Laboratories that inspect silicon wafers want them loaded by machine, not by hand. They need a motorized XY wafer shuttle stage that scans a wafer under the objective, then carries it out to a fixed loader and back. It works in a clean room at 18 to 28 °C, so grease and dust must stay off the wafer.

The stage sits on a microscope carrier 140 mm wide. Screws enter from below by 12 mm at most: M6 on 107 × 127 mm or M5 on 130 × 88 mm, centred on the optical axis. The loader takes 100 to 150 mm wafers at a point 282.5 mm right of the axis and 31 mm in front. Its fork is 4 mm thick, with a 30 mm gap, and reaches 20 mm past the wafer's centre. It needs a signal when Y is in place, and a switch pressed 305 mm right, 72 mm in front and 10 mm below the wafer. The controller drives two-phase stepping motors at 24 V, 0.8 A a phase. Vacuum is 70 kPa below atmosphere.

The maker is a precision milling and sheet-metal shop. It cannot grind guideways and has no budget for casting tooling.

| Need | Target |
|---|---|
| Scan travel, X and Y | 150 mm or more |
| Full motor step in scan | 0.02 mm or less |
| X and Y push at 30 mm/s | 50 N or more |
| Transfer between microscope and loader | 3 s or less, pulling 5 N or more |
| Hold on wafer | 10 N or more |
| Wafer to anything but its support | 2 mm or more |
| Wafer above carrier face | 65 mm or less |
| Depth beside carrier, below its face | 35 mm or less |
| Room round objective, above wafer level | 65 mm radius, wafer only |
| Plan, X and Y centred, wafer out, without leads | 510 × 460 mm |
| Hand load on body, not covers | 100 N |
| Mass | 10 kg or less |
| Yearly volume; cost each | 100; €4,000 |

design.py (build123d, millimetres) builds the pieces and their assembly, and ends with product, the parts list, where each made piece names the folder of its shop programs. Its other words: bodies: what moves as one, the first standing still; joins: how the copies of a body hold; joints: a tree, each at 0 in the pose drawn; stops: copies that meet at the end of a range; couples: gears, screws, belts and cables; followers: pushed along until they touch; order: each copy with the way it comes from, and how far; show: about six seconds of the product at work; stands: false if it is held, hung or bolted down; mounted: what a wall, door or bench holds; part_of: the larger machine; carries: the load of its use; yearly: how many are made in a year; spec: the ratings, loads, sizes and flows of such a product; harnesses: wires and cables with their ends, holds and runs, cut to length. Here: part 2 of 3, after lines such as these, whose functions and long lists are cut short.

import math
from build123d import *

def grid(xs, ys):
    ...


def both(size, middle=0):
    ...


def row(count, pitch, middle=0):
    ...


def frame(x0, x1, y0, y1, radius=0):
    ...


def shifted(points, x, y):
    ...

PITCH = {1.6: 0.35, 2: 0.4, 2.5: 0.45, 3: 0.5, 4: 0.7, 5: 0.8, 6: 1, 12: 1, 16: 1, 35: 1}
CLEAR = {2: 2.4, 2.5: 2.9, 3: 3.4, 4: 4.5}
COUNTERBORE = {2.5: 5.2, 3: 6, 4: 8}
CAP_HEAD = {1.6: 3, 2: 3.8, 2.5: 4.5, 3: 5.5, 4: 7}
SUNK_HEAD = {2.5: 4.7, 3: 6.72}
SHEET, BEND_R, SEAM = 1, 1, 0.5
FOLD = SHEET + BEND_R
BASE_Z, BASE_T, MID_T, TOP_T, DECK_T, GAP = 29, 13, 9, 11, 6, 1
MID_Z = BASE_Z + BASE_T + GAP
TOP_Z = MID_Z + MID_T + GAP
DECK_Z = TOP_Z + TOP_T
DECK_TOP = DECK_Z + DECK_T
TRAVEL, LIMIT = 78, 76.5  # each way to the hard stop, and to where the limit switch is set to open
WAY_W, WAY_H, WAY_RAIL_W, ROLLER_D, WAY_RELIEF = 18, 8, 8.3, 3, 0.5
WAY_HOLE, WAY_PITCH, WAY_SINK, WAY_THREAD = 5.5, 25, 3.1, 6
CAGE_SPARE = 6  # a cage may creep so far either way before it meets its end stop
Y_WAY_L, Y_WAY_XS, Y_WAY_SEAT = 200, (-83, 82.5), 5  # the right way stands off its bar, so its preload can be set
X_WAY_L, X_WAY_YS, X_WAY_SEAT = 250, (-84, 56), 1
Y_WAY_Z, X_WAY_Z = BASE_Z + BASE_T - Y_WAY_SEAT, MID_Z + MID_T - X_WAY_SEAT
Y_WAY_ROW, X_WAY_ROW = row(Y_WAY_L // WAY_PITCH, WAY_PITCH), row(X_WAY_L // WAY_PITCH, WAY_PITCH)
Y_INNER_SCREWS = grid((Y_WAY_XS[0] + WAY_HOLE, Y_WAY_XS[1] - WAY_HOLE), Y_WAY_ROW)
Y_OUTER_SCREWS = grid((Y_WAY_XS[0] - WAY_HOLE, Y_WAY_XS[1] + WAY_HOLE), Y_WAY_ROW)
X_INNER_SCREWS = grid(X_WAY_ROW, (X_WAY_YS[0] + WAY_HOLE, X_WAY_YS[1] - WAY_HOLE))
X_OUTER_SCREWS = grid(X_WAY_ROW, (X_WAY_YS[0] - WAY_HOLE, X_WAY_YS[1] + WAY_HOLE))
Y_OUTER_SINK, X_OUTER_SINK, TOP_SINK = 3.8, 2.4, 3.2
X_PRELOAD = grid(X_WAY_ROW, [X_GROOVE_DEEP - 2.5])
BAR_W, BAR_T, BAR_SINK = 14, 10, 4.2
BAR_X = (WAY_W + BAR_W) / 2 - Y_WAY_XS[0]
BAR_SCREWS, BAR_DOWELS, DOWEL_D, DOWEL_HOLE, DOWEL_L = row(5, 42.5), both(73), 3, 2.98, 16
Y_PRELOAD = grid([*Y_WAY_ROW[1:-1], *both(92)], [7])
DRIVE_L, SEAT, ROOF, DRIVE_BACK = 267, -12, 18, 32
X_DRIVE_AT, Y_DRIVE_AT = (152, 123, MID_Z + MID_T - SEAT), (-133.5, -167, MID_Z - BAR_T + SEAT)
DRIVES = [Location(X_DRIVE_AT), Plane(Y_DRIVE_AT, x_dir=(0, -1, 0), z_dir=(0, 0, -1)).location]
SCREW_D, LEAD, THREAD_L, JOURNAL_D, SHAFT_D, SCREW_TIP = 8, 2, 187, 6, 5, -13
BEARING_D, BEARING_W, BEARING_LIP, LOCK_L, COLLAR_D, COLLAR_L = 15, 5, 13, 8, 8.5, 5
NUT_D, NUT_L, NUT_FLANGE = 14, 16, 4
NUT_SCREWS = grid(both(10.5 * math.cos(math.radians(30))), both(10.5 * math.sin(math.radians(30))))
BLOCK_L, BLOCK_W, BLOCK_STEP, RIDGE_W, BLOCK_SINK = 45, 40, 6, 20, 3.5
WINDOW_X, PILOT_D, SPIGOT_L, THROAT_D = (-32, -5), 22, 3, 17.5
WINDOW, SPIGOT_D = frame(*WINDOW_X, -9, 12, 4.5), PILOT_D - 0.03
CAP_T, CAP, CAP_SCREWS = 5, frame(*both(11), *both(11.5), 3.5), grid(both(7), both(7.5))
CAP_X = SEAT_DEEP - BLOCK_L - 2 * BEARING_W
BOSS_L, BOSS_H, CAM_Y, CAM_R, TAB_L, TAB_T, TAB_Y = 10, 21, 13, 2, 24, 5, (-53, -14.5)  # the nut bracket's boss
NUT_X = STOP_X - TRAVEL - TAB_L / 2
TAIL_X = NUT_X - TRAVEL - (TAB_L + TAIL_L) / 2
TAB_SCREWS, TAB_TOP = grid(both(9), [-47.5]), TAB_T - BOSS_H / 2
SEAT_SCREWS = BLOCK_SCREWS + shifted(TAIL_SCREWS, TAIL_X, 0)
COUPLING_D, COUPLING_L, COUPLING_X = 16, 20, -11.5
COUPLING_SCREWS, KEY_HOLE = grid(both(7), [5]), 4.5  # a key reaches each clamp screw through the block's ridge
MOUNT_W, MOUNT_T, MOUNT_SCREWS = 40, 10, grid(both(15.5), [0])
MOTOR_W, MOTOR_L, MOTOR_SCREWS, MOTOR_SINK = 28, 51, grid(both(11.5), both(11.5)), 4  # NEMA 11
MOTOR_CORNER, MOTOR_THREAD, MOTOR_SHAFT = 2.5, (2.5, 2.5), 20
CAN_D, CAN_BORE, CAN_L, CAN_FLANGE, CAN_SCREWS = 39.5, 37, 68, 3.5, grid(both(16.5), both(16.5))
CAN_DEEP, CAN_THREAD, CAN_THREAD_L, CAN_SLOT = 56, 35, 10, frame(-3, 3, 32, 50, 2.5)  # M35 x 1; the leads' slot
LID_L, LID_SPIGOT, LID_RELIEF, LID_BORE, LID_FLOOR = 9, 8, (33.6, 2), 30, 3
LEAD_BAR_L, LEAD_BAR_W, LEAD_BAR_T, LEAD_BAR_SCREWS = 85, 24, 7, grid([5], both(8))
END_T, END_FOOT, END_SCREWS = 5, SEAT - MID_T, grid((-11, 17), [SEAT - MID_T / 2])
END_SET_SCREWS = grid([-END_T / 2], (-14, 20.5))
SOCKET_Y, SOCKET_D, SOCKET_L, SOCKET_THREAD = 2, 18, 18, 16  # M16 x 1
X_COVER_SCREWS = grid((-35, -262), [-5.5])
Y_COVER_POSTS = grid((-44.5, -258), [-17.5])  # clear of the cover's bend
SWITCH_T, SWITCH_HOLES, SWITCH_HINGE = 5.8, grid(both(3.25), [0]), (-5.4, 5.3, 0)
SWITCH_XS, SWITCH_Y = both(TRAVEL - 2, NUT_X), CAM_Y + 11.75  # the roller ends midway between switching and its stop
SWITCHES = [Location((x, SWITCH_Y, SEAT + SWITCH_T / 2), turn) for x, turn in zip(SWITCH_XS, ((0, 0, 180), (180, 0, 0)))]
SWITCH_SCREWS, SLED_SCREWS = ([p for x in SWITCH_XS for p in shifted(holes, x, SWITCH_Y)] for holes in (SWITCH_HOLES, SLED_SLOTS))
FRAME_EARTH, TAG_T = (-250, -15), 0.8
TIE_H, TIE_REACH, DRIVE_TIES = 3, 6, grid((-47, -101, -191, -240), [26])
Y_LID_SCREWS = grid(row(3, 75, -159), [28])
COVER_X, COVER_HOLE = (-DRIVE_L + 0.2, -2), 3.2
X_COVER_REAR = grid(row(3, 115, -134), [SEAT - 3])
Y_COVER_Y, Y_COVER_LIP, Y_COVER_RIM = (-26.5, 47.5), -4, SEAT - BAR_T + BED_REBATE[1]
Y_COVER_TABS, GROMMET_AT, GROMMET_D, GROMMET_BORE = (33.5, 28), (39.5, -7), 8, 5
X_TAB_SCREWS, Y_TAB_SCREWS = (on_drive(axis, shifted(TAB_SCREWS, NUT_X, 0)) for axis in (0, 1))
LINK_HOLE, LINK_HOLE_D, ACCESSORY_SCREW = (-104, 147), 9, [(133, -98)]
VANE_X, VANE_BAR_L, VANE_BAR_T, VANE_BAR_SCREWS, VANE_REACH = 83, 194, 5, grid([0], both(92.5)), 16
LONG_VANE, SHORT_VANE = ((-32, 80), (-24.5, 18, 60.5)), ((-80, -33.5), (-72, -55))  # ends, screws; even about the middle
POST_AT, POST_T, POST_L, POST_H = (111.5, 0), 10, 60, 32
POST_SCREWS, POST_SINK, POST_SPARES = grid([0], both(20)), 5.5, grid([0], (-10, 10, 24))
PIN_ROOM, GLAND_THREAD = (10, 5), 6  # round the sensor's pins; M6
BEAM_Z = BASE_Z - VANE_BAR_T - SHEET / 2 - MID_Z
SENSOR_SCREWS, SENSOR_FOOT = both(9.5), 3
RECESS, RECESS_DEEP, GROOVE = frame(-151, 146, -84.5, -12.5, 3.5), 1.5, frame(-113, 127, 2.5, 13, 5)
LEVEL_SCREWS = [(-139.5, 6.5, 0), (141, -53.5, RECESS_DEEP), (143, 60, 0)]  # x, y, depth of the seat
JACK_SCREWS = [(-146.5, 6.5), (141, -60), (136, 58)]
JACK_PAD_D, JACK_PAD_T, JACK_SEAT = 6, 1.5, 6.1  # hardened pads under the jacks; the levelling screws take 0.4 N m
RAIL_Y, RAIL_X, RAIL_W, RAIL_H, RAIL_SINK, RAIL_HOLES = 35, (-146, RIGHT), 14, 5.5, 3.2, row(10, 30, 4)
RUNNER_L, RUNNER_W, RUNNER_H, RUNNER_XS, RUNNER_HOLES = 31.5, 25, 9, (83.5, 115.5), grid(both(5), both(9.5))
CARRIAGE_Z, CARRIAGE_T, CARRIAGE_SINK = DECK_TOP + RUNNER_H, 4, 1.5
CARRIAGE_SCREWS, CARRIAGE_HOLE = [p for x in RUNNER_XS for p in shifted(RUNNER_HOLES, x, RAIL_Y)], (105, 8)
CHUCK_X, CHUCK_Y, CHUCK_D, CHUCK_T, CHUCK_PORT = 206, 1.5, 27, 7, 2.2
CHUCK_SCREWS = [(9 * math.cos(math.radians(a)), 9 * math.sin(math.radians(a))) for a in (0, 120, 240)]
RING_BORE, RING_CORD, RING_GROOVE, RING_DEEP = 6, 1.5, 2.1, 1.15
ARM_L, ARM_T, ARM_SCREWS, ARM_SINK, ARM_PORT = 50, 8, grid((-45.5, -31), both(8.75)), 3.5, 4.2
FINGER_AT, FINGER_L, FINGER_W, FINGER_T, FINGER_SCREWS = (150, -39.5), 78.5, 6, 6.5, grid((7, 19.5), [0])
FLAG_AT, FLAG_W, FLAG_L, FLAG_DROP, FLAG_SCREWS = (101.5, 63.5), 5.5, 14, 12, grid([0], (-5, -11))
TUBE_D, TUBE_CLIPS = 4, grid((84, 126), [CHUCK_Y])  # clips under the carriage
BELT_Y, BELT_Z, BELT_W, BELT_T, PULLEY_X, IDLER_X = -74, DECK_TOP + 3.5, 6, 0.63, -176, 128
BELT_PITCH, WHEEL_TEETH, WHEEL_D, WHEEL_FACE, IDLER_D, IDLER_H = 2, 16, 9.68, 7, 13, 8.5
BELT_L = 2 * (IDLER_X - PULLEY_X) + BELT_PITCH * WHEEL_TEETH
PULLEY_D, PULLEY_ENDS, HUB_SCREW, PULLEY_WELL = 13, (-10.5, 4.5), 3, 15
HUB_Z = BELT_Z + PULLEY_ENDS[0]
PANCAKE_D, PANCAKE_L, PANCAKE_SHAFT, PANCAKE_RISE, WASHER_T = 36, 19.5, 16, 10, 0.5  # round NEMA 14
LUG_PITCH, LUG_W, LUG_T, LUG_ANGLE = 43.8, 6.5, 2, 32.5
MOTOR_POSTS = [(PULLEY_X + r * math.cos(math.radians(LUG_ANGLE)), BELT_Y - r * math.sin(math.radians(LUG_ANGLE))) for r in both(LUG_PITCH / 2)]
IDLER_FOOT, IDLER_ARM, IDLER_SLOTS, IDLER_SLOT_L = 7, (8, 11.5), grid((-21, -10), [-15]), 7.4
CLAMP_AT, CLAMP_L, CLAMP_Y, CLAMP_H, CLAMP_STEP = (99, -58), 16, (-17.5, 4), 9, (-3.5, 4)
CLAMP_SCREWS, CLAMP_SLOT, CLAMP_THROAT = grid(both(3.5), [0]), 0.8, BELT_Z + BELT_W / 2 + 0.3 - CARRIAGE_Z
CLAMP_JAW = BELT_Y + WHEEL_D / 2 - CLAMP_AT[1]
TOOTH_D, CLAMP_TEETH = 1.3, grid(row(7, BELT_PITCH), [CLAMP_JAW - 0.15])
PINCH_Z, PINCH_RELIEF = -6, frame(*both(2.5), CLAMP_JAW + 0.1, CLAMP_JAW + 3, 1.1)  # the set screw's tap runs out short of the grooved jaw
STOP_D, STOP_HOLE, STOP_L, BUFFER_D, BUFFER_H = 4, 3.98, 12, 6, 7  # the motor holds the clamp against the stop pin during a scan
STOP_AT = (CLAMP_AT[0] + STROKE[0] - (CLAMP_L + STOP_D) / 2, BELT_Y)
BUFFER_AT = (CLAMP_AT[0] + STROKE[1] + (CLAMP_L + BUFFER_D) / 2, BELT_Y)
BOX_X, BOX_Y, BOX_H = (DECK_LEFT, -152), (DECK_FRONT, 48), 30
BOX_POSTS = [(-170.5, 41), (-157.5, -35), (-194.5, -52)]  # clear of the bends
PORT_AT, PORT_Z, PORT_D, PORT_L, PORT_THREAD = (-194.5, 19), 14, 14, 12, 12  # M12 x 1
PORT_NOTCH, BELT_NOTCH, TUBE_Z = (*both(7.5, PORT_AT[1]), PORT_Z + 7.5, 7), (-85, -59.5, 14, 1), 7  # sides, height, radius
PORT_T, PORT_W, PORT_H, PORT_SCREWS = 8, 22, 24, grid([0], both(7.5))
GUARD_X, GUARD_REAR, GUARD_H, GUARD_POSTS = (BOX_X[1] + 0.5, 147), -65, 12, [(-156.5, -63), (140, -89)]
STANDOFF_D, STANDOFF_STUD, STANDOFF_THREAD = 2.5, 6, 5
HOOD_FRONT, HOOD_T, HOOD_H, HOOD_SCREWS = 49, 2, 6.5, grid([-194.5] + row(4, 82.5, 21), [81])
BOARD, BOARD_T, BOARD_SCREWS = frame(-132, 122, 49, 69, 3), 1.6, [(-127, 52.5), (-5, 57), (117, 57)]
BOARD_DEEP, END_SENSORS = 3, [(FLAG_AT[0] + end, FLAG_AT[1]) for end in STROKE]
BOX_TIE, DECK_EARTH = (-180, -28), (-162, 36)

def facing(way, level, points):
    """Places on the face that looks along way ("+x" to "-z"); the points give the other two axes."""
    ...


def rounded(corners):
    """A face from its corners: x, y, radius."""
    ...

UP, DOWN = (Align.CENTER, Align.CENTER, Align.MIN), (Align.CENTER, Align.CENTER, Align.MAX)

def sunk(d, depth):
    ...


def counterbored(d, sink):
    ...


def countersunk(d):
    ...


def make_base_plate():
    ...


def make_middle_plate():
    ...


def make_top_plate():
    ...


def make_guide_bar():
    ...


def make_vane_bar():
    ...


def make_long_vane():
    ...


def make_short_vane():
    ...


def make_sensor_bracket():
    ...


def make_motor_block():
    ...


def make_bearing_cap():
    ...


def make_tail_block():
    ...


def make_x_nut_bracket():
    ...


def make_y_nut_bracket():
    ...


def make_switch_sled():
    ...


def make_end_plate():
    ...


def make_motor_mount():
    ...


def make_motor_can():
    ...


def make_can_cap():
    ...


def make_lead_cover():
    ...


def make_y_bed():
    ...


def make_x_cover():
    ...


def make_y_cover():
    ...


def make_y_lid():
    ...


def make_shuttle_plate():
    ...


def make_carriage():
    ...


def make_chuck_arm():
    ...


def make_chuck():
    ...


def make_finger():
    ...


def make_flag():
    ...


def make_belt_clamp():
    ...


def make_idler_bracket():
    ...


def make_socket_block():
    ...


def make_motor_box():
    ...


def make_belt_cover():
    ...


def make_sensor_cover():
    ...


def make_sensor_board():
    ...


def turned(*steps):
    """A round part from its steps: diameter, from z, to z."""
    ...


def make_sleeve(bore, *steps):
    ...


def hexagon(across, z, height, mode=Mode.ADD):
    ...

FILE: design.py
def make_screw(standard, d, length):
    with BuildPart() as screw:
        Cylinder(d / 2, length, align=DOWN)
        if standard == "ISO4762":
            Cylinder(CAP_HEAD[d] / 2, d, align=UP)
            chamfer(screw.edges().sort_by(Axis.Z)[-1], d / 10)
        elif standard in ("ISO7045", "ISO7380"):
            Cylinder(*((min(d, 2.8), 0.8 * d) if standard == "ISO7045" else (0.94 * d, 0.55 * d)), align=UP)
            fillet(screw.edges().sort_by(Axis.Z)[-1], d * 0.45)
        elif standard in ("ISO10642", "ISO2009"):
            Cone(d / 2, SUNK_HEAD[d] / 2, (SUNK_HEAD[d] - d) / 2, align=DOWN)
        elif standard == "ISO4017":
            hexagon(1.75 * d, 0, 0.7 * d)
        top = screw.part.bounding_box().max.Z
        if standard in ("ISO7045", "ISO2009"):
            with Locations((0, 0, top)):
                for turn, span, depth in [(0, 2, 0.25)] if standard == "ISO2009" else [(0, 1, 0.45), (90, 1, 0.45)]:
                    Box(span * d, d / 4, 2 * depth * d, rotation=(0, 0, turn), mode=Mode.SUBTRACT)
        elif standard != "ISO4017":
            hexagon(d * {"ISO4762": 0.8, "ISO4026": 0.5}.get(standard, 0.65), top, -0.4 * d, Mode.SUBTRACT)
    return screw.part


def make_belt_screw():
    with BuildPart() as screw:
        add(turned((1.5, 0, 0.75), (3, 0.75, 6)))
        hexagon(1.5, 6, -1.8, Mode.SUBTRACT)
    return screw.part


def make_standoff(length):
    with BuildPart() as standoff:
        hexagon(5, 0, length)
        Cylinder(STANDOFF_D / 2, STANDOFF_STUD, align=DOWN)
        with Locations((0, 0, length)):
            sunk(STANDOFF_D, STANDOFF_THREAD)
    return standoff.part


def way_rail(length, holes, side, bore):
    """One vee rail of a crossed-roller way; the rollers' line is the x axis, half the way's height up."""
    with BuildPart() as rail:
        with BuildSketch(Plane.YZ):
            with Locations((side * (WAY_W - WAY_RAIL_W) / 2, WAY_H / 2)):
                Rectangle(WAY_RAIL_W, WAY_H)
            with Locations((0, WAY_H / 2)):
                Rectangle(ROLLER_D, ROLLER_D, rotation=45, mode=Mode.SUBTRACT)
        extrude(amount=length / 2, both=True)
        with Locations(facing(*(("-z", 0) if side > 0 else ("+z", WAY_H)), grid(holes, [side * WAY_HOLE]))):
            CounterBoreHole(bore / 2, COUNTERBORE[3] / 2, WAY_SINK)
    return rail.part


def cage_length(rail):
    return rail - TRAVEL - 2 * CAGE_SPARE


def make_inner_rail(length, holes):
    with BuildPart() as rail:
        add(way_rail(length, holes, -1, 4 - PITCH[4]))  # M3 screws pass through the cores of its threads
        with Locations((0, 0, WAY_H / 2)):  # the caged rollers, which run at half the plate's speed
            Box(cage_length(length), ROLLER_D, ROLLER_D, rotation=(45, 0, 0))
    return rail.part


def make_outer_rail(length, holes):
    return way_rail(length, holes, 1, 4)


def make_ball_screw():
    lock, tail = 2 * BEARING_W + LOCK_L, -THREAD_L - BEARING_W
    with BuildPart() as screw:
        add(turned((SHAFT_D, SCREW_TIP - CAP_X, lock), (JOURNAL_D, lock, 0), (COLLAR_D, 0, -COLLAR_L), (SCREW_D, -COLLAR_L, -THREAD_L),
                   (JOURNAL_D, -THREAD_L, tail), (5, tail, tail - 0.75), (JOURNAL_D, tail - 0.75, tail - 3)))
        hexagon(2.5, tail - 3, 2, Mode.SUBTRACT)  # a key holds it while the lock nut is tightened
    return screw.part


def make_ball_nut():
    with BuildPart() as nut:
        with BuildSketch():
            Circle(27 / 2)
            Rectangle(27, 18, mode=Mode.INTERSECT)
            with Locations(NUT_SCREWS):
                Circle(CLEAR[3] / 2, mode=Mode.SUBTRACT)
        extrude(amount=NUT_FLANGE)
        Cylinder(NUT_D / 2, NUT_L - NUT_FLANGE, align=DOWN)
        Hole(SCREW_D / 2)
    return nut.part


def make_lock_nut():
    with BuildPart() as nut:
        hexagon(10, 0, 5.2)
        Hole(JOURNAL_D / 2)
    return nut.part


def make_clip():
    with BuildPart() as clip:
        add(make_sleeve(5, (11, 0, 0.7)))
        Box(6, 4.1, 2, align=(Align.MIN, Align.CENTER, Align.CENTER), mode=Mode.SUBTRACT)
    return clip.part


def make_coupling():
    waves = [(COUPLING_D, z - 0.4, z + 0.4) for z in row(3, 1.5)]
    with BuildPart() as coupling:
        add(make_sleeve(SHAFT_D, (COUPLING_D, -COUPLING_L / 2, -2.5), (11, -2.5, 2.5), *waves, (COUPLING_D, 2.5, COUPLING_L / 2)))
        with Locations([(x, 0, z) for z, x in COUPLING_SCREWS]):  # each hub is slit, and drawn shut by an M2 screw
            Box(7, 0.6, 6, mode=Mode.SUBTRACT)
        with Locations(facing("+y", 1.8, [p[::-1] for p in COUPLING_SCREWS])):
            Cylinder(2.1, COUPLING_D / 2, align=UP, mode=Mode.SUBTRACT)
            add(make_screw("ISO4762", 2, 6))
    return coupling.part


def make_stepper():
    with BuildPart() as motor:
        Box(MOTOR_W, MOTOR_W, MOTOR_L, align=DOWN)
        chamfer(motor.edges().filter_by(Axis.Z), MOTOR_CORNER)
        Cylinder(SPIGOT_D / 2, 2, align=UP)
        Hole(SHAFT_D / 2 + 0.02, 6)
        with Locations(MOTOR_SCREWS):
            sunk(*MOTOR_THREAD)
    return motor.part


def make_round_stepper():
    with BuildPart() as motor:
        add(turned((PANCAKE_D, -PANCAKE_L, 0), (16, 0, 1.5)))
        with BuildSketch():
            SlotCenterToCenter(LUG_PITCH, LUG_W)
        extrude(amount=-LUG_T)
        Hole(SHAFT_D / 2 + 0.02, 6)
        with Locations(grid(both(LUG_PITCH / 2), [0])):
            Hole(3.2 / 2)
    return motor.part


def make_stepper_shaft(length, flat):
    with BuildPart() as shaft:
        add(turned((SHAFT_D, -5.9, length)))
        if flat:
            with Locations((SHAFT_D / 2, 0, length)):
                Box(1, SHAFT_D, flat, align=DOWN, mode=Mode.SUBTRACT)
    return shaft.part


def make_switch():
    with BuildPart() as switch:
        extrude(rounded(frame(-6.4, 6.4, -1.5, 5)), SWITCH_T / 2, both=True)
        with Locations(grid(row(3, 5.08), [-3])):
            Box(0.5, 3, 2)
        with Locations(SWITCH_HOLES):
            Hole(2 / 2)
        with Locations(SWITCH_HINGE):
            Cylinder(0.65, 3.4, mode=Mode.SUBTRACT)
    return switch.part


def make_switch_lever():
    with BuildPart() as lever:
        with Locations(Location(SWITCH_HINGE, (0, 0, 12.5))):
            Cylinder(0.6, 3.2)
            Box(10.8, 0.3, 3.2, align=(Align.MIN, Align.CENTER, Align.CENTER))
            with Locations((10.8, 3.4)):
                Box(2, 3.4, 3.2, align=(Align.CENTER, Align.MAX, Align.CENTER))
                Cylinder(2.4, 2.6)
    return lever.part


def make_socket(d, length, thread, wall, count, female=False):
    with BuildPart() as socket:
        add(turned((thread - 4, -wall - 3, 0), (thread, -wall, 0), (d - 1.2, 0, length), (d, 0, 0.45 * length),
                   (d, 0.52 * length, 0.8 * length), (d, 0.87 * length, length - 0.6)))
        with Locations((0, 0, length)):
            sunk(d - 4, length / 2)
        with Locations((0, 0, length / 2)):
            if female:
                Cylinder(d / 2 - 3.2, length / 3, align=UP)
            for radius, contacts in ((thread / 4, count - count // 4), (thread / 10, count // 4)):
                with PolarLocations(radius, contacts):
                    Cylinder(thread / 32, length / 3, align=UP, mode=Mode.SUBTRACT if female else Mode.ADD)
    return socket.part


def make_gland():
    with BuildPart() as gland:
        add(turned((GLAND_THREAD, -4.5, GLAND_L)))
        hexagon(8, 0, 2)
        hexagon(8, 3, GLAND_L - 4)
        Hole(2.9 / 2)
    return gland.part


def make_tie_mount():
    with BuildPart() as mount:
        extrude(rounded(frame(-3.5, TIE_REACH + 3.5, -3.5, 3.5, 1)), TIE_H)
        with Locations((TIE_REACH, 0, 0)):
            Box(3.2, 7, 1.4, align=UP, mode=Mode.SUBTRACT)
        with Locations((0, 0, TIE_H)):
            countersunk(2.5)
    return mount.part


def make_tube_clip():
    with BuildPart() as clip:
        add(make_tie_mount())
        with BuildSketch(Plane.YZ.offset(TIE_REACH)), Locations((0, TIE_H + TUBE_D / 2)):
            Circle(TUBE_D / 2 + 1)
            Circle(TUBE_D / 2 - 0.02, mode=Mode.SUBTRACT)
        extrude(amount=2.5, both=True)
    return clip.part


def make_load_sensor():
    with BuildPart() as sensor:
        Box(26, 13, SENSOR_FOOT, align=UP)
        Box(6.4, 13, 13.5, align=UP)
        with Locations((0, 0, 13.5)):
            Box(7, 5, 8.5, align=DOWN, mode=Mode.SUBTRACT)
        with Locations(grid(SENSOR_SCREWS, [0])):
            Hole(CLEAR[3] / 2)
    return sensor.part


def make_end_sensor():
    with BuildPart() as sensor:
        Box(4, 5.5, 4, align=UP)
        with Locations((0, 0, 4)):
            Box(4, 3, 2.8, align=DOWN, mode=Mode.SUBTRACT)
    return sensor.part


def rail_section(play):
    with BuildSketch() as section:
        add(rounded(frame(*both(RAIL_W / 2 + play), 0, RAIL_H + play, 0.4)))
        with Locations(grid(both(RAIL_W / 2), [3.6])):  # ball tracks
            Circle(0.8 - play, mode=Mode.SUBTRACT)
    return section.sketch


def make_rail():
    with BuildPart() as rail:
        with BuildSketch(Plane.YZ.offset(RAIL_X[0])):
            add(rail_section(0))
        extrude(amount=RAIL_X[1] - RAIL_X[0])
        with Locations(facing("+z", RAIL_H, grid(RAIL_HOLES, [0]))):
            counterbored(3, RAIL_SINK)
    return rail.part


def make_runner():
    with BuildPart() as runner:
        with Locations((0, 0, 2)):
            Box(RUNNER_L - 9.5, RUNNER_W, RUNNER_H - 2, align=UP)
            Box(RUNNER_L, RUNNER_W - 0.6, RUNNER_H - 2.4, align=UP)
        with BuildSketch(Plane.YZ):
            add(rail_section(0.02))
        extrude(amount=RUNNER_L, both=True, mode=Mode.SUBTRACT)
        with Locations(facing("+z", RUNNER_H, RUNNER_HOLES)):
            sunk(3, 3)
    return runner.part


def toothed_wheel(bore, flange, ends):
    with BuildPart() as wheel:
        add(make_sleeve(bore, (WHEEL_D, *ends), *[(flange, *zs) for zs in zip(ends, both(WHEEL_FACE / 2))]))
        with BuildSketch(), PolarLocations(WHEEL_D / 2, WHEEL_TEETH):
            add(rounded([(0.3, TOOTH_D / 2, 0), (-0.75, 0.56, 0.5), (-0.75, -0.56, 0.5), (0.3, -TOOTH_D / 2, 0)]))
        extrude(amount=WHEEL_FACE / 2, both=True, mode=Mode.SUBTRACT)
    return wheel.part


def make_pulley():
    with BuildPart() as pulley:
        add(Pos(0, 0, -PULLEY_ENDS[0]) * toothed_wheel(SHAFT_D, PULLEY_D, PULLEY_ENDS))
        with Locations([p for side in ("+x", "+y") for p in facing(side, PULLEY_D / 2, [(0, HUB_SCREW)])]):
            sunk(3.06, PULLEY_D / 2)
    return pulley.part


def make_belt():
    with BuildPart() as belt:
        with BuildSketch():
            SlotCenterToCenter(IDLER_X - PULLEY_X, WHEEL_D + 2 * BELT_T)
            SlotCenterToCenter(IDLER_X - PULLEY_X, WHEEL_D, mode=Mode.SUBTRACT)
        extrude(amount=BELT_W / 2, both=True)
    return belt.part


def make_barb():
    with BuildPart() as barb:
        hexagon(7, 0, 3)
        add(turned((5, -3.5, 0), (2.6, 3, BARB_L)))
        with Locations((0, 0, BARB_L)):
            Cone(1.6, 1.3, 3, align=DOWN)
        Hole(0.9)
    return barb.part


def in_drives(places):
    return [drive * place for drive in DRIVES for place in places]


AXIAL = Plane.YZ.location  # z along a drive's screw
X_DRIVE, Y_DRIVE = DRIVES
Y_WAYS = [Location((x, 0, Y_WAY_Z), (0, 0, turn)) for x, turn in zip(Y_WAY_XS, (90, -90))]
X_WAYS = [Location((0, y, X_WAY_Z), (0, 0, turn)) for y, turn in zip(X_WAY_YS, (180, 0))]
BEARINGS = [AXIAL * Pos(0, 0, CAP_X + z) for z in (0, BEARING_W)]
TAIL_BEARING = AXIAL * Pos(0, 0, CAP_X - THREAD_L - BEARING_W)
MOTOR_AT = AXIAL * Location((0, 0, MOUNT_T), (180, 0, 0))
PANCAKE_AT = Location((PULLEY_X, BELT_Y, DECK_TOP + PANCAKE_RISE), (180, 0, LUG_ANGLE))
SOCKET_AT = facing("-x", -DRIVE_L - END_T, [(SOCKET_Y, 0)])[0]
CARRIAGE_TOP, VANE_Z, BOARD_Z = CARRIAGE_Z + CARRIAGE_T, BASE_Z - VANE_BAR_T - SHEET, DECK_TOP - BOARD_DEEP
SENSOR_AT, GLAND_AT = ((x, POST_AT[1], MID_Z + BEAM_Z) for x in both(POST_T / 2, POST_AT[0]))
BARB_AT, BARB_L, GLAND_L = (CHUCK_X - ARM_L, CHUCK_Y, CARRIAGE_Z - ARM_T / 2), 9, 8
WASHERS = [Pos(x, y, DECK_TOP - deep) for x, y, deep in LEVEL_SCREWS] + facing("+z", DECK_TOP + IDLER_FOOT, shifted(IDLER_SLOTS, IDLER_X, BELT_Y))
SLED_WASHERS, SLED_WASHER_T = in_drives(facing("+z", SEAT, SLED_SCREWS)), 0.3
STANDOFFS = {  # length, places
    "Lower standoff": (PANCAKE_RISE, facing("+z", DECK_TOP, MOTOR_POSTS)),
    "Upper standoff": (BOX_H - PANCAKE_RISE - LUG_T, facing("+z", DECK_TOP + PANCAKE_RISE + LUG_T, MOTOR_POSTS)),
    "Long standoff": (BOX_H, facing("+z", DECK_TOP, BOX_POSTS) + [Y_DRIVE * Pos(*Y_COVER_POSTS[1], SEAT)]),
    "Short standoff": (GUARD_H, facing("+z", DECK_TOP, GUARD_POSTS) + [Y_DRIVE * Pos(*Y_COVER_POSTS[0], BLOCK_STEP)])}
SCREWS = {  # standard, thread, length, body, places
    "Y inner rail screw": ("ISO4762", 3, 10, "base", facing("+z", Y_WAY_Z + WAY_H - WAY_SINK, Y_INNER_SCREWS)),
    "Vane bar screw": ("ISO4762", 3, 8, "base", facing("-z", BASE_Z - VANE_BAR_T + TOP_SINK, shifted(VANE_BAR_SCREWS, VANE_X, 0))),
    "Vane screw": ("ISO7045", 2.5, 5, "base", facing("-z", VANE_Z, grid([VANE_X], LONG_VANE[1] + SHORT_VANE[1]))),
    "Y tab screw": ("ISO7380", 3, 10, "base", [Y_DRIVE * p for p in facing("+z", TAB_TOP, shifted(TAB_SCREWS, NUT_X, 0))]),
    "Y nut screw": ("ISO7380", 3, 10, "base", [Y_DRIVE * p for p in facing("+x", NUT_X + BOSS_L / 2 + NUT_FLANGE, NUT_SCREWS)]),
    "Y outer rail screw": ("ISO7380", 4, 8, "middle", facing("+z", MID_Z + MID_T - Y_OUTER_SINK, Y_OUTER_SCREWS)),
    "Y preload screw, thread lock": ("ISO4026", 3, 8, "middle", facing("+x", Y_WAY_XS[1] + WAY_W / 2 + 8, shifted(Y_PRELOAD, 0, MID_Z - BAR_T))),
    "Bar screw": ("ISO4762", 4, 12, "middle", facing("-z", MID_Z - BAR_T + BAR_SINK, grid((*both(BAR_X), Y_DRIVE_AT[0]), BAR_SCREWS))),
    "Accessory screw": ("ISO4762", 3, 4, "middle", facing("-z", MID_Z + TOP_SINK, ACCESSORY_SCREW)),
    "Sensor bracket screw": ("ISO4762", 3, 8, "middle", facing("+z", MID_Z + MID_T - POST_SINK, shifted(POST_SCREWS, *POST_AT))),
    "Sensor screw": ("ISO4762", 3, 8, "middle", facing("-x", POST_AT[0] - POST_T / 2 - SENSOR_FOOT, shifted(grid(SENSOR_SCREWS, [BEAM_Z]), POST_AT[1], MID_Z))),
    "X inner rail screw": ("ISO4762", 3, 10, "middle", facing("+z", X_WAY_Z + WAY_H - WAY_SINK, X_INNER_SCREWS)),
    "Block screw": ("ISO4762", 4, 20, "middle", in_drives(facing("+z", BLOCK_STEP - BLOCK_SINK, SEAT_SCREWS))),
    "Cap screw, thread lock": ("ISO10642", 3, 10, "middle", in_drives(facing("-x", CAP_X - CAP_T, CAP_SCREWS))),
    "Mount screw": ("ISO4017", 4, 12, "middle", in_drives(facing("-x", WINDOW_X[1], MOUNT_SCREWS))),
    "Motor screw, thread lock": ("ISO4762", 2.5, 8, "middle", in_drives(facing("-x", MOTOR_SINK, MOTOR_SCREWS))),
    "Can screw": ("ISO4762", 3, 8, "middle", in_drives(facing("+x", MOUNT_T + CAN_FLANGE, CAN_SCREWS))),
    "Lead cover screw": ("ISO4762", 3, 8, "middle", in_drives(facing("+y", MOUNT_W / 2 + LEAD_BAR_T - TOP_SINK, LEAD_BAR_SCREWS))),
    "End plate screw": ("ISO4762", 3, 8, "middle", in_drives(facing("-x", TOP_SINK - DRIVE_L - END_T, END_SCREWS))),
    "Switch screw": ("ISO4762", 1.6, 8, "middle", in_drives(facing("+z", SEAT + SWITCH_T, SWITCH_SCREWS))),
    "Sled screw": ("ISO4762", 2, 6, "middle", [p * Pos(0, 0, SLED_WASHER_T) for p in SLED_WASHERS]),
    "End set screw, thread lock": ("ISO4026", 2, 4, "middle", in_drives(facing("+z", ROOF + SHEET, shifted(END_SET_SCREWS, -DRIVE_L, 0)))),
    "Frame earth screw": ("ISO7045", 2.5, 5, "middle", [X_DRIVE * Pos(*FRAME_EARTH, SEAT + TAG_T)]),
    "Tie screw": ("ISO2009", 2.5, 6, "middle", in_drives(facing("+z", SEAT + TIE_H, DRIVE_TIES))),
    "X cover screw": ("ISO7045", 2.5, 5, "middle", [X_DRIVE * p for p in facing("+z", ROOF + SHEET, X_COVER_SCREWS)]),
    "X cover rear screw": ("ISO7045", 2.5, 5, "middle", [X_DRIVE * p for p in facing("+y", DRIVE_BACK + SHEET, X_COVER_REAR)]),
    "Y cover screw": ("ISO7045", 2.5, 5, "middle", [Y_DRIVE * p for p in facing("+z", ROOF + SHEET, Y_COVER_POSTS)]),
    "Y lid screw": ("ISO7045", 2.5, 5, "middle", [Y_DRIVE * p for p in facing("-z", Y_COVER_RIM - SHEET, Y_LID_SCREWS)]),
    "X outer rail screw": ("ISO7380", 4, 8, "top", facing("+z", DECK_Z - X_OUTER_SINK, X_OUTER_SCREWS)),
    "X preload screw, thread lock": ("ISO4026", 3, 8, "top", facing("-y", X_WAY_YS[0] - WAY_W / 2 - 8, shifted(X_PRELOAD, 0, TOP_Z))),
    "X tab screw": ("ISO4762", 3, 8, "top", facing("+z", DECK_Z - TOP_SINK, X_TAB_SCREWS)),
    "X nut screw": ("ISO7380", 3, 10, "top", [X_DRIVE * p for p in facing("+x", NUT_X + BOSS_L / 2 + NUT_FLANGE, NUT_SCREWS)]),
    "Levelling screw, thread lock": ("ISO4762", 3, 12, "top", [p * Pos(0, 0, WASHER_T) for p in WASHERS[:3]]),
    "Jack screw, thread lock": ("ISO4026", 3, 8, "top", facing("+z", DECK_Z + 8, JACK_SCREWS)),
    "Rail screw": ("ISO4762", 3, 6, "top", facing("+z", DECK_TOP + RAIL_H - RAIL_SINK, grid(RAIL_HOLES, [RAIL_Y]))),
    "Deck earth screw": ("ISO7045", 2.5, 5, "top", [Pos(*DECK_EARTH, DECK_TOP + TAG_T)]),
    "Socket block screw": ("ISO10642", 3, 12, "top", facing("-z", DECK_Z, shifted(PORT_SCREWS, *PORT_AT))),
    "Tension screw": ("ISO4762", 3, 12, "top", [p * Pos(0, 0, WASHER_T) for p in WASHERS[3:5]]),
    "Board screw": ("ISO7045", 2, 4, "top", facing("+z", BOARD_Z + BOARD_T, BOARD_SCREWS)),
    "Box tie screw": ("ISO2009", 2.5, 6, "top", facing("+z", DECK_TOP + TIE_H, [BOX_TIE])),
    "Sensor cover screw": ("ISO7045", 2, 10, "top", facing("+z", DECK_TOP + HOOD_H, HOOD_SCREWS)),
    "Belt cover screw": ("ISO7045", 2.5, 5, "top", facing("+z", DECK_TOP + GUARD_H + SHEET, GUARD_POSTS)),
    "Box screw": ("ISO7045", 2.5, 5, "top", facing("+z", DECK_TOP + BOX_H + SHEET, BOX_POSTS + MOTOR_POSTS)),
    "Pulley screw, thread lock": ("ISO4026", 3, 4, "pulley", facing("+x", PULLEY_X + 6, [(BELT_Y, HUB_Z + HUB_SCREW)])
                                  + facing("+y", BELT_Y + PULLEY_D / 2, [(PULLEY_X, HUB_Z + HUB_SCREW)])),
    "Carriage screw, thread lock": ("ISO7045", 3, 5, "shuttle", facing("+z", CARRIAGE_TOP - CARRIAGE_SINK, CARRIAGE_SCREWS)),
    "Arm screw": ("ISO4762", 3, 8, "shuttle", facing("-z", CARRIAGE_Z - ARM_T + ARM_SINK, shifted(ARM_SCREWS, CHUCK_X, CHUCK_Y))),
    "Chuck screw": ("ISO4762", 2.5, 8, "shuttle", facing("-z", CARRIAGE_Z - ARM_T + ARM_SINK, shifted(CHUCK_SCREWS, CHUCK_X, CHUCK_Y))),
    "Finger screw": ("ISO7380", 2.5, 10, "shuttle", facing("-z", CARRIAGE_Z - FINGER_T, shifted(FINGER_SCREWS, *FINGER_AT))),
    "Flag screw": ("ISO7045", 2, 4, "shuttle", facing("+z", CARRIAGE_TOP, shifted(FLAG_SCREWS, *FLAG_AT))),
    "Clamp screw": ("ISO2009", 2.5, 8, "shuttle", facing("+z", CARRIAGE_TOP, shifted(CLAMP_SCREWS, *CLAMP_AT))),
    "Tube clip screw": ("ISO2009", 2.5, 6, "shuttle", facing("-z", CARRIAGE_Z - TIE_H, TUBE_CLIPS))}


def screws(name):
    screw = make_screw(*SCREWS[name][:3])
    return [place * screw for place in SCREWS[name][4]]


def standoffs(name):
    standoff = make_standoff(STANDOFFS[name][0])
    return [place * standoff for place in STANDOFFS[name][1]]


def at(places, piece):
    return [place * piece for place in places]


if __name__ == "__main__":
    deck, bush = Pos(0, 0, DECK_TOP), make_sleeve(5.5, (10, 0, 1), (GROMMET_D, -SHEET, 0), (8.8, -SHEET - 1, -SHEET))
    grommet = make_sleeve(GROMMET_BORE, (12, 0, 1.8), (GROMMET_D, -SHEET, 0), (12, -SHEET - 1.8, -SHEET))
    inner_ring, outer_ring = make_sleeve(JOURNAL_D, (8.9, 0, BEARING_W)), make_sleeve(9, (BEARING_D, 0.3, BEARING_W - 0.3)) + make_sleeve(12.4, (BEARING_D, 0, BEARING_W))
    assembly = Compound(children=[
        Pos(0, 0, BASE_Z) * make_base_plate(),  # Base plate-1
        Pos(0, 0, MID_Z) * make_middle_plate(),  # Middle plate-1
        Pos(0, 0, TOP_Z) * make_top_plate(),  # Top plate-1
        *at(facing("+z", MID_Z - BAR_T, grid(both(BAR_X), [0])), make_guide_bar()),  # Guide bar
        *at(facing("+z", MID_Z - BAR_T, grid(both(BAR_X), BAR_DOWELS)), turned((DOWEL_D, 0, DOWEL_L))),  # Dowel
        *at(Y_WAYS, make_inner_rail(Y_WAY_L, Y_WAY_ROW)),  # Y inner rail
        *at(Y_WAYS, make_outer_rail(Y_WAY_L, Y_WAY_ROW)),  # Y outer rail
        *at(X_WAYS, make_inner_rail(X_WAY_L, X_WAY_ROW)),  # X inner rail
        *at(X_WAYS, make_outer_rail(X_WAY_L, X_WAY_ROW)),  # X outer rail
        Pos(VANE_X, 0, BASE_Z - VANE_BAR_T) * make_vane_bar(),  # Vane bar-1
        Pos(VANE_X, 0, VANE_Z) * make_long_vane(),  # Long vane-1
        Pos(VANE_X, 0, VANE_Z) * make_short_vane(),  # Short vane-1
        Pos(*POST_AT, MID_Z) * make_sensor_bracket(),  # Sensor bracket-1
        Pos(SENSOR_AT) * Rot(0, 0, 180) * AXIAL * make_load_sensor(),  # Load sensor-1
        Pos(GLAND_AT) * AXIAL * make_gland(),  # Cable gland-1
        Y_DRIVE * Pos(0, 0, SEAT) * make_y_bed(),  # Y bed-1
        *at(DRIVES, make_motor_block()),  # Motor block
        *at(in_drives([BEARINGS[0] * Rot(180, 0, 0)]), make_bearing_cap()),  # Bearing cap
        *at(in_drives([Pos(TAIL_X, 0, 0)]), make_tail_block()),  # Tail block
        *at(in_drives([Pos(-DRIVE_L, 0, 0)]), make_end_plate()),  # End plate
        X_DRIVE * Pos(NUT_X, 0, 0) * make_x_nut_bracket(),  # X nut bracket-1
        Y_DRIVE * Pos(NUT_X, 0, 0) * make_y_nut_bracket(),  # Y nut bracket-1
        *at(in_drives(BEARINGS[:1]), make_ball_screw()),  # Ball screw
        *at(in_drives([AXIAL * Pos(0, 0, NUT_X + BOSS_L / 2)]), make_ball_nut()),  # Ball nut
        *at(in_drives(BEARINGS), inner_ring),  # Fixed bearing inner ring
        *at(in_drives(BEARINGS), outer_ring),  # Fixed bearing outer ring
        *at(in_drives([TAIL_BEARING]), inner_ring),  # Tail bearing inner ring
        *at(in_drives([TAIL_BEARING]), outer_ring),  # Tail bearing outer ring
        *at(in_drives([TAIL_BEARING * Pos(0, 0, -0.72)]), make_clip()),  # Clip
        *at(in_drives([BEARINGS[1] * Pos(0, 0, BEARING_W)]), make_lock_nut()),  # Lock nut, thread lock
        *at(in_drives([AXIAL * Pos(0, 0, COUPLING_X)]), make_coupling()),  # Coupling
        *at(in_drives([AXIAL]), make_motor_mount()),  # Motor mount
        *at(in_drives([MOTOR_AT]), make_stepper()),  # Motor
        *at(in_drives([MOTOR_AT]), make_stepper_shaft(MOTOR_SHAFT, 0)),  # Motor shaft
        *at(in_drives([AXIAL * Pos(0, 0, MOUNT_T)]), make_motor_can()),  # Motor can
        *at(in_drives([AXIAL * Pos(0, 0, MOUNT_T + CAN_L)]), make_can_cap()),  # Can cap

        *at(in_drives([Location((0, MOUNT_W / 2, 0), (-90, 0, 0))]), make_lead_cover()),  # Lead cover
        *at(in_drives(facing("+z", SEAT, grid(SWITCH_XS, [SWITCH_Y]))), make_switch_sled()),  # Switch sled
        *at(SLED_WASHERS, make_sleeve(2.2, (5, 0, SLED_WASHER_T))),  # Sled washer
        *at(in_drives(SWITCHES), make_switch()),  # Limit switch
        *at(in_drives(SWITCHES), make_switch_lever()),  # Switch lever
        X_DRIVE * SOCKET_AT * make_socket(SOCKET_D, SOCKET_L, SOCKET_THREAD, END_T, 10, female=True),  # Signal socket-1
        Y_DRIVE * SOCKET_AT * make_socket(SOCKET_D, SOCKET_L, SOCKET_THREAD, END_T, 8),  # Stage socket-1
        *at(in_drives(facing("+z", SEAT, DRIVE_TIES)), make_tie_mount()),  # Tie mount
        X_DRIVE * make_x_cover(),  # X cover-1
        Y_DRIVE * make_y_cover(),  # Y cover-1
        Y_DRIVE * Pos(0, 0, Y_COVER_RIM - SHEET) * make_y_lid(),  # Y lid-1
        Y_DRIVE * facing("-x", COVER_X[0] - FOLD, [GROMMET_AT])[0] * grommet,  # Grommet-1
        *at(facing("+z", DECK_Z, JACK_SCREWS), turned((JACK_PAD_D, -JACK_PAD_T, 0))),  # Jack pad
        deck * make_shuttle_plate(),  # Shuttle plate-1
        *at(WASHERS, make_sleeve(3.2, (7, 0, WASHER_T))),  # Washer
        deck * Pos(0, RAIL_Y, 0) * make_rail(),  # Profile rail-1
        *at(facing("+z", DECK_TOP, grid(RUNNER_XS, [RAIL_Y])), make_runner()),  # Runner block
        Pos(0, 0, CARRIAGE_TOP) * make_carriage(),  # Carriage-1
        Pos(CHUCK_X, CHUCK_Y, CARRIAGE_Z) * make_chuck_arm(),  # Chuck arm-1
        Pos(CHUCK_X, CHUCK_Y, CARRIAGE_Z) * make_chuck(),  # Chuck-1
        Pos(CHUCK_X, CHUCK_Y, CARRIAGE_Z + RING_DEEP / 2) * Torus((RING_BORE + RING_CORD) / 2, RING_CORD / 2),  # O-ring-1
        Pos(BARB_AT) * Rot(0, -90, 0) * make_barb(),  # Barb-1
        Pos(*FINGER_AT, CARRIAGE_Z) * make_finger(),  # Finger-1
        Pos(*FLAG_AT, CARRIAGE_TOP - SHEET / 2) * make_flag(),  # Flag-1
        Pos(*CLAMP_AT, CARRIAGE_Z) * make_belt_clamp(),  # Belt clamp-1
        Pos(*CLAMP_AT, CARRIAGE_Z) * Location((0, CLAMP_JAW + BELT_T - 0.1, PINCH_Z), (-90, 0, 0)) * make_belt_screw(),  # Belt screw, thread lock-1
        *at([Location((*p, CARRIAGE_Z), (0, 180, 0)) for p in TUBE_CLIPS], make_tube_clip()),  # Tube clip
        PANCAKE_AT * make_round_stepper(),  # Shuttle motor-1
        PANCAKE_AT * Rot(0, 0, -LUG_ANGLE) * make_stepper_shaft(PANCAKE_SHAFT, 10),  # Shuttle motor shaft-1
        Pos(PULLEY_X, BELT_Y, HUB_Z) * make_pulley(),  # Pulley-1
        Pos(IDLER_X, BELT_Y, BELT_Z) * toothed_wheel(5.04, IDLER_D, both(IDLER_H / 2)),  # Idler-1
        Pos(IDLER_X, BELT_Y, DECK_TOP + IDLER_ARM[0]) * turned((5, -IDLER_H - 0.25, 0), (3, 0, 3.5)),  # Idler stud-1
        Pos(IDLER_X, BELT_Y, DECK_TOP) * make_idler_bracket(),  # Idler bracket-1
        Pos((PULLEY_X + IDLER_X) / 2, BELT_Y, BELT_Z) * make_belt(),  # Belt-1
        Pos(*STOP_AT, DECK_Z) * turned((STOP_D, 0, STOP_L)),  # Stop pin-1
        Pos(*BUFFER_AT, DECK_TOP - RECESS_DEEP) * turned((3, -4, 0), (BUFFER_D, 0, BUFFER_H)),  # Buffer-1
        Pos(0, 0, BOARD_Z) * make_sensor_board(),  # Sensor board-1
        *at(facing("+z", BOARD_Z + BOARD_T, END_SENSORS), make_end_sensor()),  # End sensor
        deck * Pos(PORT_AT) * make_socket_block(),  # Socket block-1
        *at(facing("-x", PORT_AT[0] - PORT_T / 2, [(PORT_AT[1], DECK_TOP + PORT_Z)]), make_socket(PORT_D, PORT_L, PORT_THREAD, PORT_T, 12)),  # Shuttle socket
        deck * Location(BOX_TIE, 90) * make_tie_mount(),  # Box tie mount-1
        deck * make_motor_box(),  # Motor box-1
        *at([p for way, x in zip(("-x", "+x"), BOX_X) for p in facing(way, x, [(CHUCK_Y, DECK_TOP + TUBE_Z)])], bush),  # Tube bush
        deck * make_belt_cover(),  # Belt cover-1
        deck * make_sensor_cover(),  # Sensor cover-1
        *standoffs("Lower standoff"),  # Lower standoff
        *standoffs("Upper standoff"),  # Upper standoff
        *standoffs("Long standoff"),  # Long standoff
        *standoffs("Short standoff"),  # Short standoff
        *screws("Y inner rail screw"),  # Y inner rail screw
        *screws("Vane bar screw"),  # Vane bar screw
        *screws("Vane screw"),  # Vane screw
        *screws("Y tab screw"),  # Y tab screw
        *screws("Y nut screw"),  # Y nut screw
        *screws("Y outer rail screw"),  # Y outer rail screw
        *screws("Y preload screw, thread lock"),  # Y preload screw, thread lock
        *screws("Bar screw"),  # Bar screw
        *screws("Accessory screw"),  # Accessory screw
        *screws("Sensor bracket screw"),  # Sensor bracket screw
        *screws("Sensor screw"),  # Sensor screw
        *screws("X inner rail screw"),  # X inner rail screw
        *screws("Block screw"),  # Block screw
        *screws("Cap screw, thread lock"),  # Cap screw, thread lock
        *screws("Mount screw"),  # Mount screw
        *screws("Motor screw, thread lock"),  # Motor screw, thread lock
        *screws("Can screw"),  # Can screw
        *screws("Lead cover screw"),  # Lead cover screw
        *screws("End plate screw"),  # End plate screw
        *screws("Switch screw"),  # Switch screw
        *screws("Sled screw"),  # Sled screw
        *screws("End set screw, thread lock"),  # End set screw, thread lock
        *screws("Frame earth screw"),  # Frame earth screw
        *screws("Tie screw"),  # Tie screw
        *screws("X cover screw"),  # X cover screw
        *screws("X cover rear screw"),  # X cover rear screw
        *screws("Y cover screw"),  # Y cover screw
        *screws("Y lid screw"),  # Y lid screw
        *screws("X outer rail screw"),  # X outer rail screw
        *screws("X preload screw, thread lock"),  # X preload screw, thread lock
        *screws("X tab screw"),  # X tab screw
        *screws("X nut screw"),  # X nut screw
        *screws("Levelling screw, thread lock"),  # Levelling screw, thread lock
        *screws("Jack screw, thread lock"),  # Jack screw, thread lock
        *screws("Rail screw"),  # Rail screw
        *screws("Deck earth screw"),  # Deck earth screw
        *screws("Socket block screw"),  # Socket block screw
        *screws("Tension screw"),  # Tension screw
        *screws("Board screw"),  # Board screw
        *screws("Box tie screw"),  # Box tie screw
        *screws("Sensor cover screw"),  # Sensor cover screw
        *screws("Belt cover screw"),  # Belt cover screw
        *screws("Box screw"),  # Box screw
        *screws("Pulley screw, thread lock"),  # Pulley screw, thread lock
        *screws("Carriage screw, thread lock"),  # Carriage screw, thread lock
        *screws("Arm screw"),  # Arm screw
        *screws("Chuck screw"),  # Chuck screw
        *screws("Finger screw"),  # Finger screw
        *screws("Flag screw"),  # Flag screw
        *screws("Clamp screw"),  # Clamp screw
        *screws("Tube clip screw"),  # Tube clip screw
    ])


def copies(name, *numbers):
    """The numbered copies of a piece; all of them for a screw or standoff."""
    return [f"{name}-{n}" for n in numbers or range(1, len({**SCREWS, **STANDOFFS}[name][-1]) + 1)]


def of_drive(axis, name, count=1):
    return copies(name, *range(axis * count + 1, (axis + 1) * count + 1))


def thread(male, d, start, end, pitch=None):
    return {"male": male, "d": d, "pitch": pitch or PITCH[d], "from": start, "to": end}


def upright(male, d, z0, z1, points=((0, 0),), pitch=None):
    return [thread(male, d, (*p, z0), (*p, z1), pitch) for p in points]


def bought(name, material, finish, grams, threads=()):
    return {"bought": name, "material": material, "finish": finish, "grams": grams, "threads": list(threads)}


def spot(axis, x, y, z):
    return tuple((DRIVES[axis] * Pos(x, y, z)).position)


def way(axis, x, y, z):
    return tuple(Vector(spot(axis, x, y, z)) - DRIVES[axis].position)


def put(names, side=(0, 0, 1), travel=40):
    return {"put": copies(names) if isinstance(names, str) else names, "from": side, "travel": travel}


BELOW = (0, 0, -1)
PLATES = ["Base plate", "Middle plate", "Top plate", "Shuttle plate"]  # of stretched plate (T651), so that the guides' seats stay flat
MACHINED = ["Carriage", "Guide bar", "Vane bar", "Sensor bracket", "Y bed", "Motor block", "Bearing cap", "Tail block", "End plate",
            "X nut bracket", "Y nut bracket", "Switch sled", "Motor mount", "Motor can", "Can cap", "Lead cover", "Chuck arm", "Chuck",
            "Finger", "Belt clamp", "Idler bracket", "Socket block", "Sensor cover"]
SHEETS = ["Long vane", "Short vane", "X cover", "Y cover", "Y lid", "Flag", "Motor box", "Belt cover"]
BLACK_SCREWS = ("Bar screw", "Vane bar screw", "Vane screw", "Y tab screw", "X cover screw", "X cover rear screw", "Belt cover screw",
                "Box screw", "Lead cover screw", "End plate screw", "Y lid screw", "Arm screw", "Finger screw", "Accessory screw")
PIECES = {name: {"folder": name.lower().replace(" ", "_"), "material": material, "finish": "#222220 anodised"}
          for names, material in ((PLATES + MACHINED, "aluminium 6061-T6"), (SHEETS, "aluminium 5052-H32")) for name in names}
PIECES["Chuck"]["finish"] = "#222220 hard anodised"
PIECES["Motor can"]["threads"] = upright(False, CAN_THREAD, CAN_L, CAN_L - CAN_THREAD_L)
PIECES["Can cap"]["threads"] = upright(True, CAN_THREAD, -LID_RELIEF[1], -LID_SPIGOT)
PIECES["Sensor board"] = {"folder": "sensor_board", "material": "FR4", "finish": "black plastic"}
for name, (standard, d, length, *_) in SCREWS.items():
    PIECES[name] = {"bought": f"{standard} M{d}x{length}", "finish": "blackened steel" if name in BLACK_SCREWS else "stainless steel"}
    if standard == "ISO2009":
        PIECES[name] = bought(f"slotted countersunk screw ISO 2009 M{d}x{length}", "stainless steel 304", "stainless steel", 0.3, upright(True, d, -1.1, -length))
for name, (length, _) in STANDOFFS.items():
    PIECES[name] = bought(f"male-female hexagon standoff M{STANDOFF_D} x {length} + {STANDOFF_STUD}, 5 across flats, brass", "brass", "nickel", 0.18 * length,
                          upright(True, STANDOFF_D, 0, -STANDOFF_STUD) + upright(False, STANDOFF_D, length, length - STANDOFF_THREAD))
for name, length, holes in (("Y", Y_WAY_L, Y_WAY_ROW), ("X", X_WAY_L, X_WAY_ROW)):
    unit = (f"crossed roller linear guide way, size 3, {length} long, with a cage of {cage_length(length)} and end stops", "bearing steel", "ground steel", 0.45 * length)
    PIECES[f"{name} inner rail"] = bought(*unit)
    PIECES[f"{name} outer rail"] = bought(*unit, upright(False, 4, WAY_H, WAY_SINK, grid(holes, [WAY_HOLE])))
BALL_SCREW = f"ball screw and nut 8 x 2, thread {THREAD_L - COLLAR_L} long, 1.3 kN, preloaded, ends machined to order"
FIXED_BEARING = "angular contact ball bearing 6 x 15 x 5, matched for preload"
STEPPER = "NEMA stepper motor 11, 28 x 51, shaft 5 x 20, 0.12 N m, 0.67 A"
PANCAKE = "round NEMA stepper motor 14, 36 x 19.5, two lugs, 0.9 deg, D shaft 5 x 16, 0.12 N m, 0.65 A"
SWITCH = "subminiature microswitch with roller lever, 13 x 6, 3 A, solder tags"
PROFILE_RAIL = "profile rail and two carriages, wide miniature 14, 296 long, 1.2 kN"
IDLER = "ball bearing idler pulley GT2, 16 teeth, on an M3 stud"
TIE_MOUNT = bought("screw-on cable tie mount 13 x 7", "PA6", "black plastic", 0.3)
PIECES |= {
    "Dowel": {"bought": f"ISO2338 {DOWEL_D}x{DOWEL_L}"}, "Washer": {"bought": "ISO7089 M3"}, "Clip": {"bought": "DIN6799 5"},
    "Lock nut, thread lock": {"bought": "ISO4032 M6x0.75"}, "O-ring": {"bought": f"ORING {RING_BORE}x{RING_CORD}", "material": "rubber FKM"},
    "Tail bearing inner ring": {"bought": "BEARING 696"}, "Tail bearing outer ring": {"bought": "BEARING 696"},
    "Fixed bearing inner ring": bought(FIXED_BEARING, "bearing steel", "ground steel", 1.3),
    "Fixed bearing outer ring": bought(FIXED_BEARING, "bearing steel", "ground steel", 2.6),
    "Ball screw": bought(BALL_SCREW, "bearing steel", "bright steel", 76, upright(True, SCREW_D, -COLLAR_L, -THREAD_L, pitch=LEAD)
                         + upright(True, JOURNAL_D, 2 * BEARING_W - 1, 2 * BEARING_W + LOCK_L, pitch=0.75)),
    "Ball nut": bought(BALL_SCREW, "bearing steel", "grey steel", 19, upright(False, SCREW_D, NUT_FLANGE, NUT_FLANGE - NUT_L, pitch=LEAD)),
    "Coupling": bought("bellows coupling 0.5 N m, 16 x 20, bores 5, clamp hubs", "stainless steel 304", "stainless steel", 12),
    "Motor": bought(STEPPER, "laminated steel", "black paint", 196, upright(False, 2.5, 0, -MOTOR_THREAD[1], MOTOR_SCREWS)),
    "Motor shaft": bought(STEPPER, "stainless steel 303", "ground steel", 4),
    "Shuttle motor": bought(PANCAKE, "laminated steel", "black paint", 90),
    "Shuttle motor shaft": bought(PANCAKE, "stainless steel 303", "ground steel", 3),
    "Limit switch": bought(SWITCH, "pbt", "black plastic", 0.5),
    "Switch lever": bought(SWITCH, "stainless steel 301", "stainless steel", 0.2),
    "Stage socket": bought("circular panel socket M16 x 1, 8 pins, male, solder cups, 60 V, 3 A", "brass", "nickel", 20, upright(True, SOCKET_THREAD, 0, -END_T)),
    "Signal socket": bought("circular panel socket M16 x 1, 10 contacts, female, solder cups, 60 V, 3 A", "brass", "nickel", 20, upright(True, SOCKET_THREAD, 0, -END_T)),
    "Shuttle socket": bought("circular panel socket M12 x 1, 12 pins, solder cups, 30 V, 1.5 A", "brass", "nickel", 12, upright(True, PORT_THREAD, 0, -PORT_T)),
    "Tie mount": TIE_MOUNT, "Box tie mount": TIE_MOUNT,
    "Tube clip": bought("screw-on cable clip for a 4 mm tube", "PA6", "black plastic", 0.3),
    "Grommet": bought("rubber grommet for an 8 mm hole, 8 x 5, 1 mm panel", "rubber", "black rubber", 0.5) | {"flexible": True},
    "Cable gland": bought("miniature cable gland M6 x 1, brass, cable 2 to 3.2 mm", "brass", "nickel", 3, upright(True, GLAND_THREAD, 0, -4.5)),
    "Tube bush": bought("snap bushing for an 8 mm hole, bore 5.5", "PA6", "black plastic", 0.2),
    "Load sensor": bought("slotted optical sensor, 5 mm slot, 5 V 20 mA, solder pins", "pbt", "black plastic", 4),
    "End sensor": bought("slotted optical sensor, 3 mm slot, surface mount, 10 mA", "pbt", "black plastic", 0.1),
    "Profile rail": bought(PROFILE_RAIL, "stainless steel 440C", "stainless steel", 160),
    "Runner block": bought(PROFILE_RAIL, "stainless steel 440C", "ground steel", 21, upright(False, 3, RUNNER_H, RUNNER_H - 3, RUNNER_HOLES)),
    "Barb": bought("hose barb fitting M5 with sealing washer, for tube 4 x 2.5", "brass", "nickel", 1.6, upright(True, 5, 0, -3.5)),
    "Sled washer": {"bought": "ISO7089 M2"},
    "Jack pad": bought(f"hardened steel contact disc {JACK_PAD_D} x {JACK_PAD_T} for adjusters, 60 HRC", "hardened steel", "ground steel", 0.3),
    "Stop pin": bought(f"hardened dowel pin {STOP_D} m6 x {STOP_L}, steel, ISO 8734", "hardened steel, 60 HRC", "ground steel", 1.2),
    "Belt screw, thread lock": bought("set screw with nylon tip M3 x 6, socket 1.5", "steel, 45H", "black steel", 0.2, upright(True, 3, 0.75, 6)),
    "Pulley": bought("timing pulley GT2, 16 teeth, 6 mm belt, bore 5", "aluminium 6061", "aluminium", 3.3,
                     [thread(False, 3, *[(u * d / 2, v * d / 2, HUB_SCREW) for d in (SHAFT_D, PULLEY_D)]) for u, v in ((1, 0), (0, 1))]),
    "Idler": bought(IDLER, "aluminium", "aluminium", 3),
    "Idler stud": bought(IDLER, "stainless steel 303", "stainless steel", 1.5, upright(True, 3, 0, 3.5)),
    "Belt": bought(f"timing belt GT2, 6 wide, endless, {BELT_L} long, {BELT_L // BELT_PITCH} teeth", "rubber", "black rubber", 5) | {"flexible": True},
    "Buffer": bought("steel stop pin in a rubber sleeve 6 x 7, M3 stud", "rubber", "black rubber", 0.7, upright(True, 3, 0, -4))}

SOCKETS = ["Signal socket-1", "Stage socket-1"]  # of the X and Y drives: neither takes the other's plug
LEVERS = ["x limit, far", "x limit, near", "y limit, far", "y limit, near"]
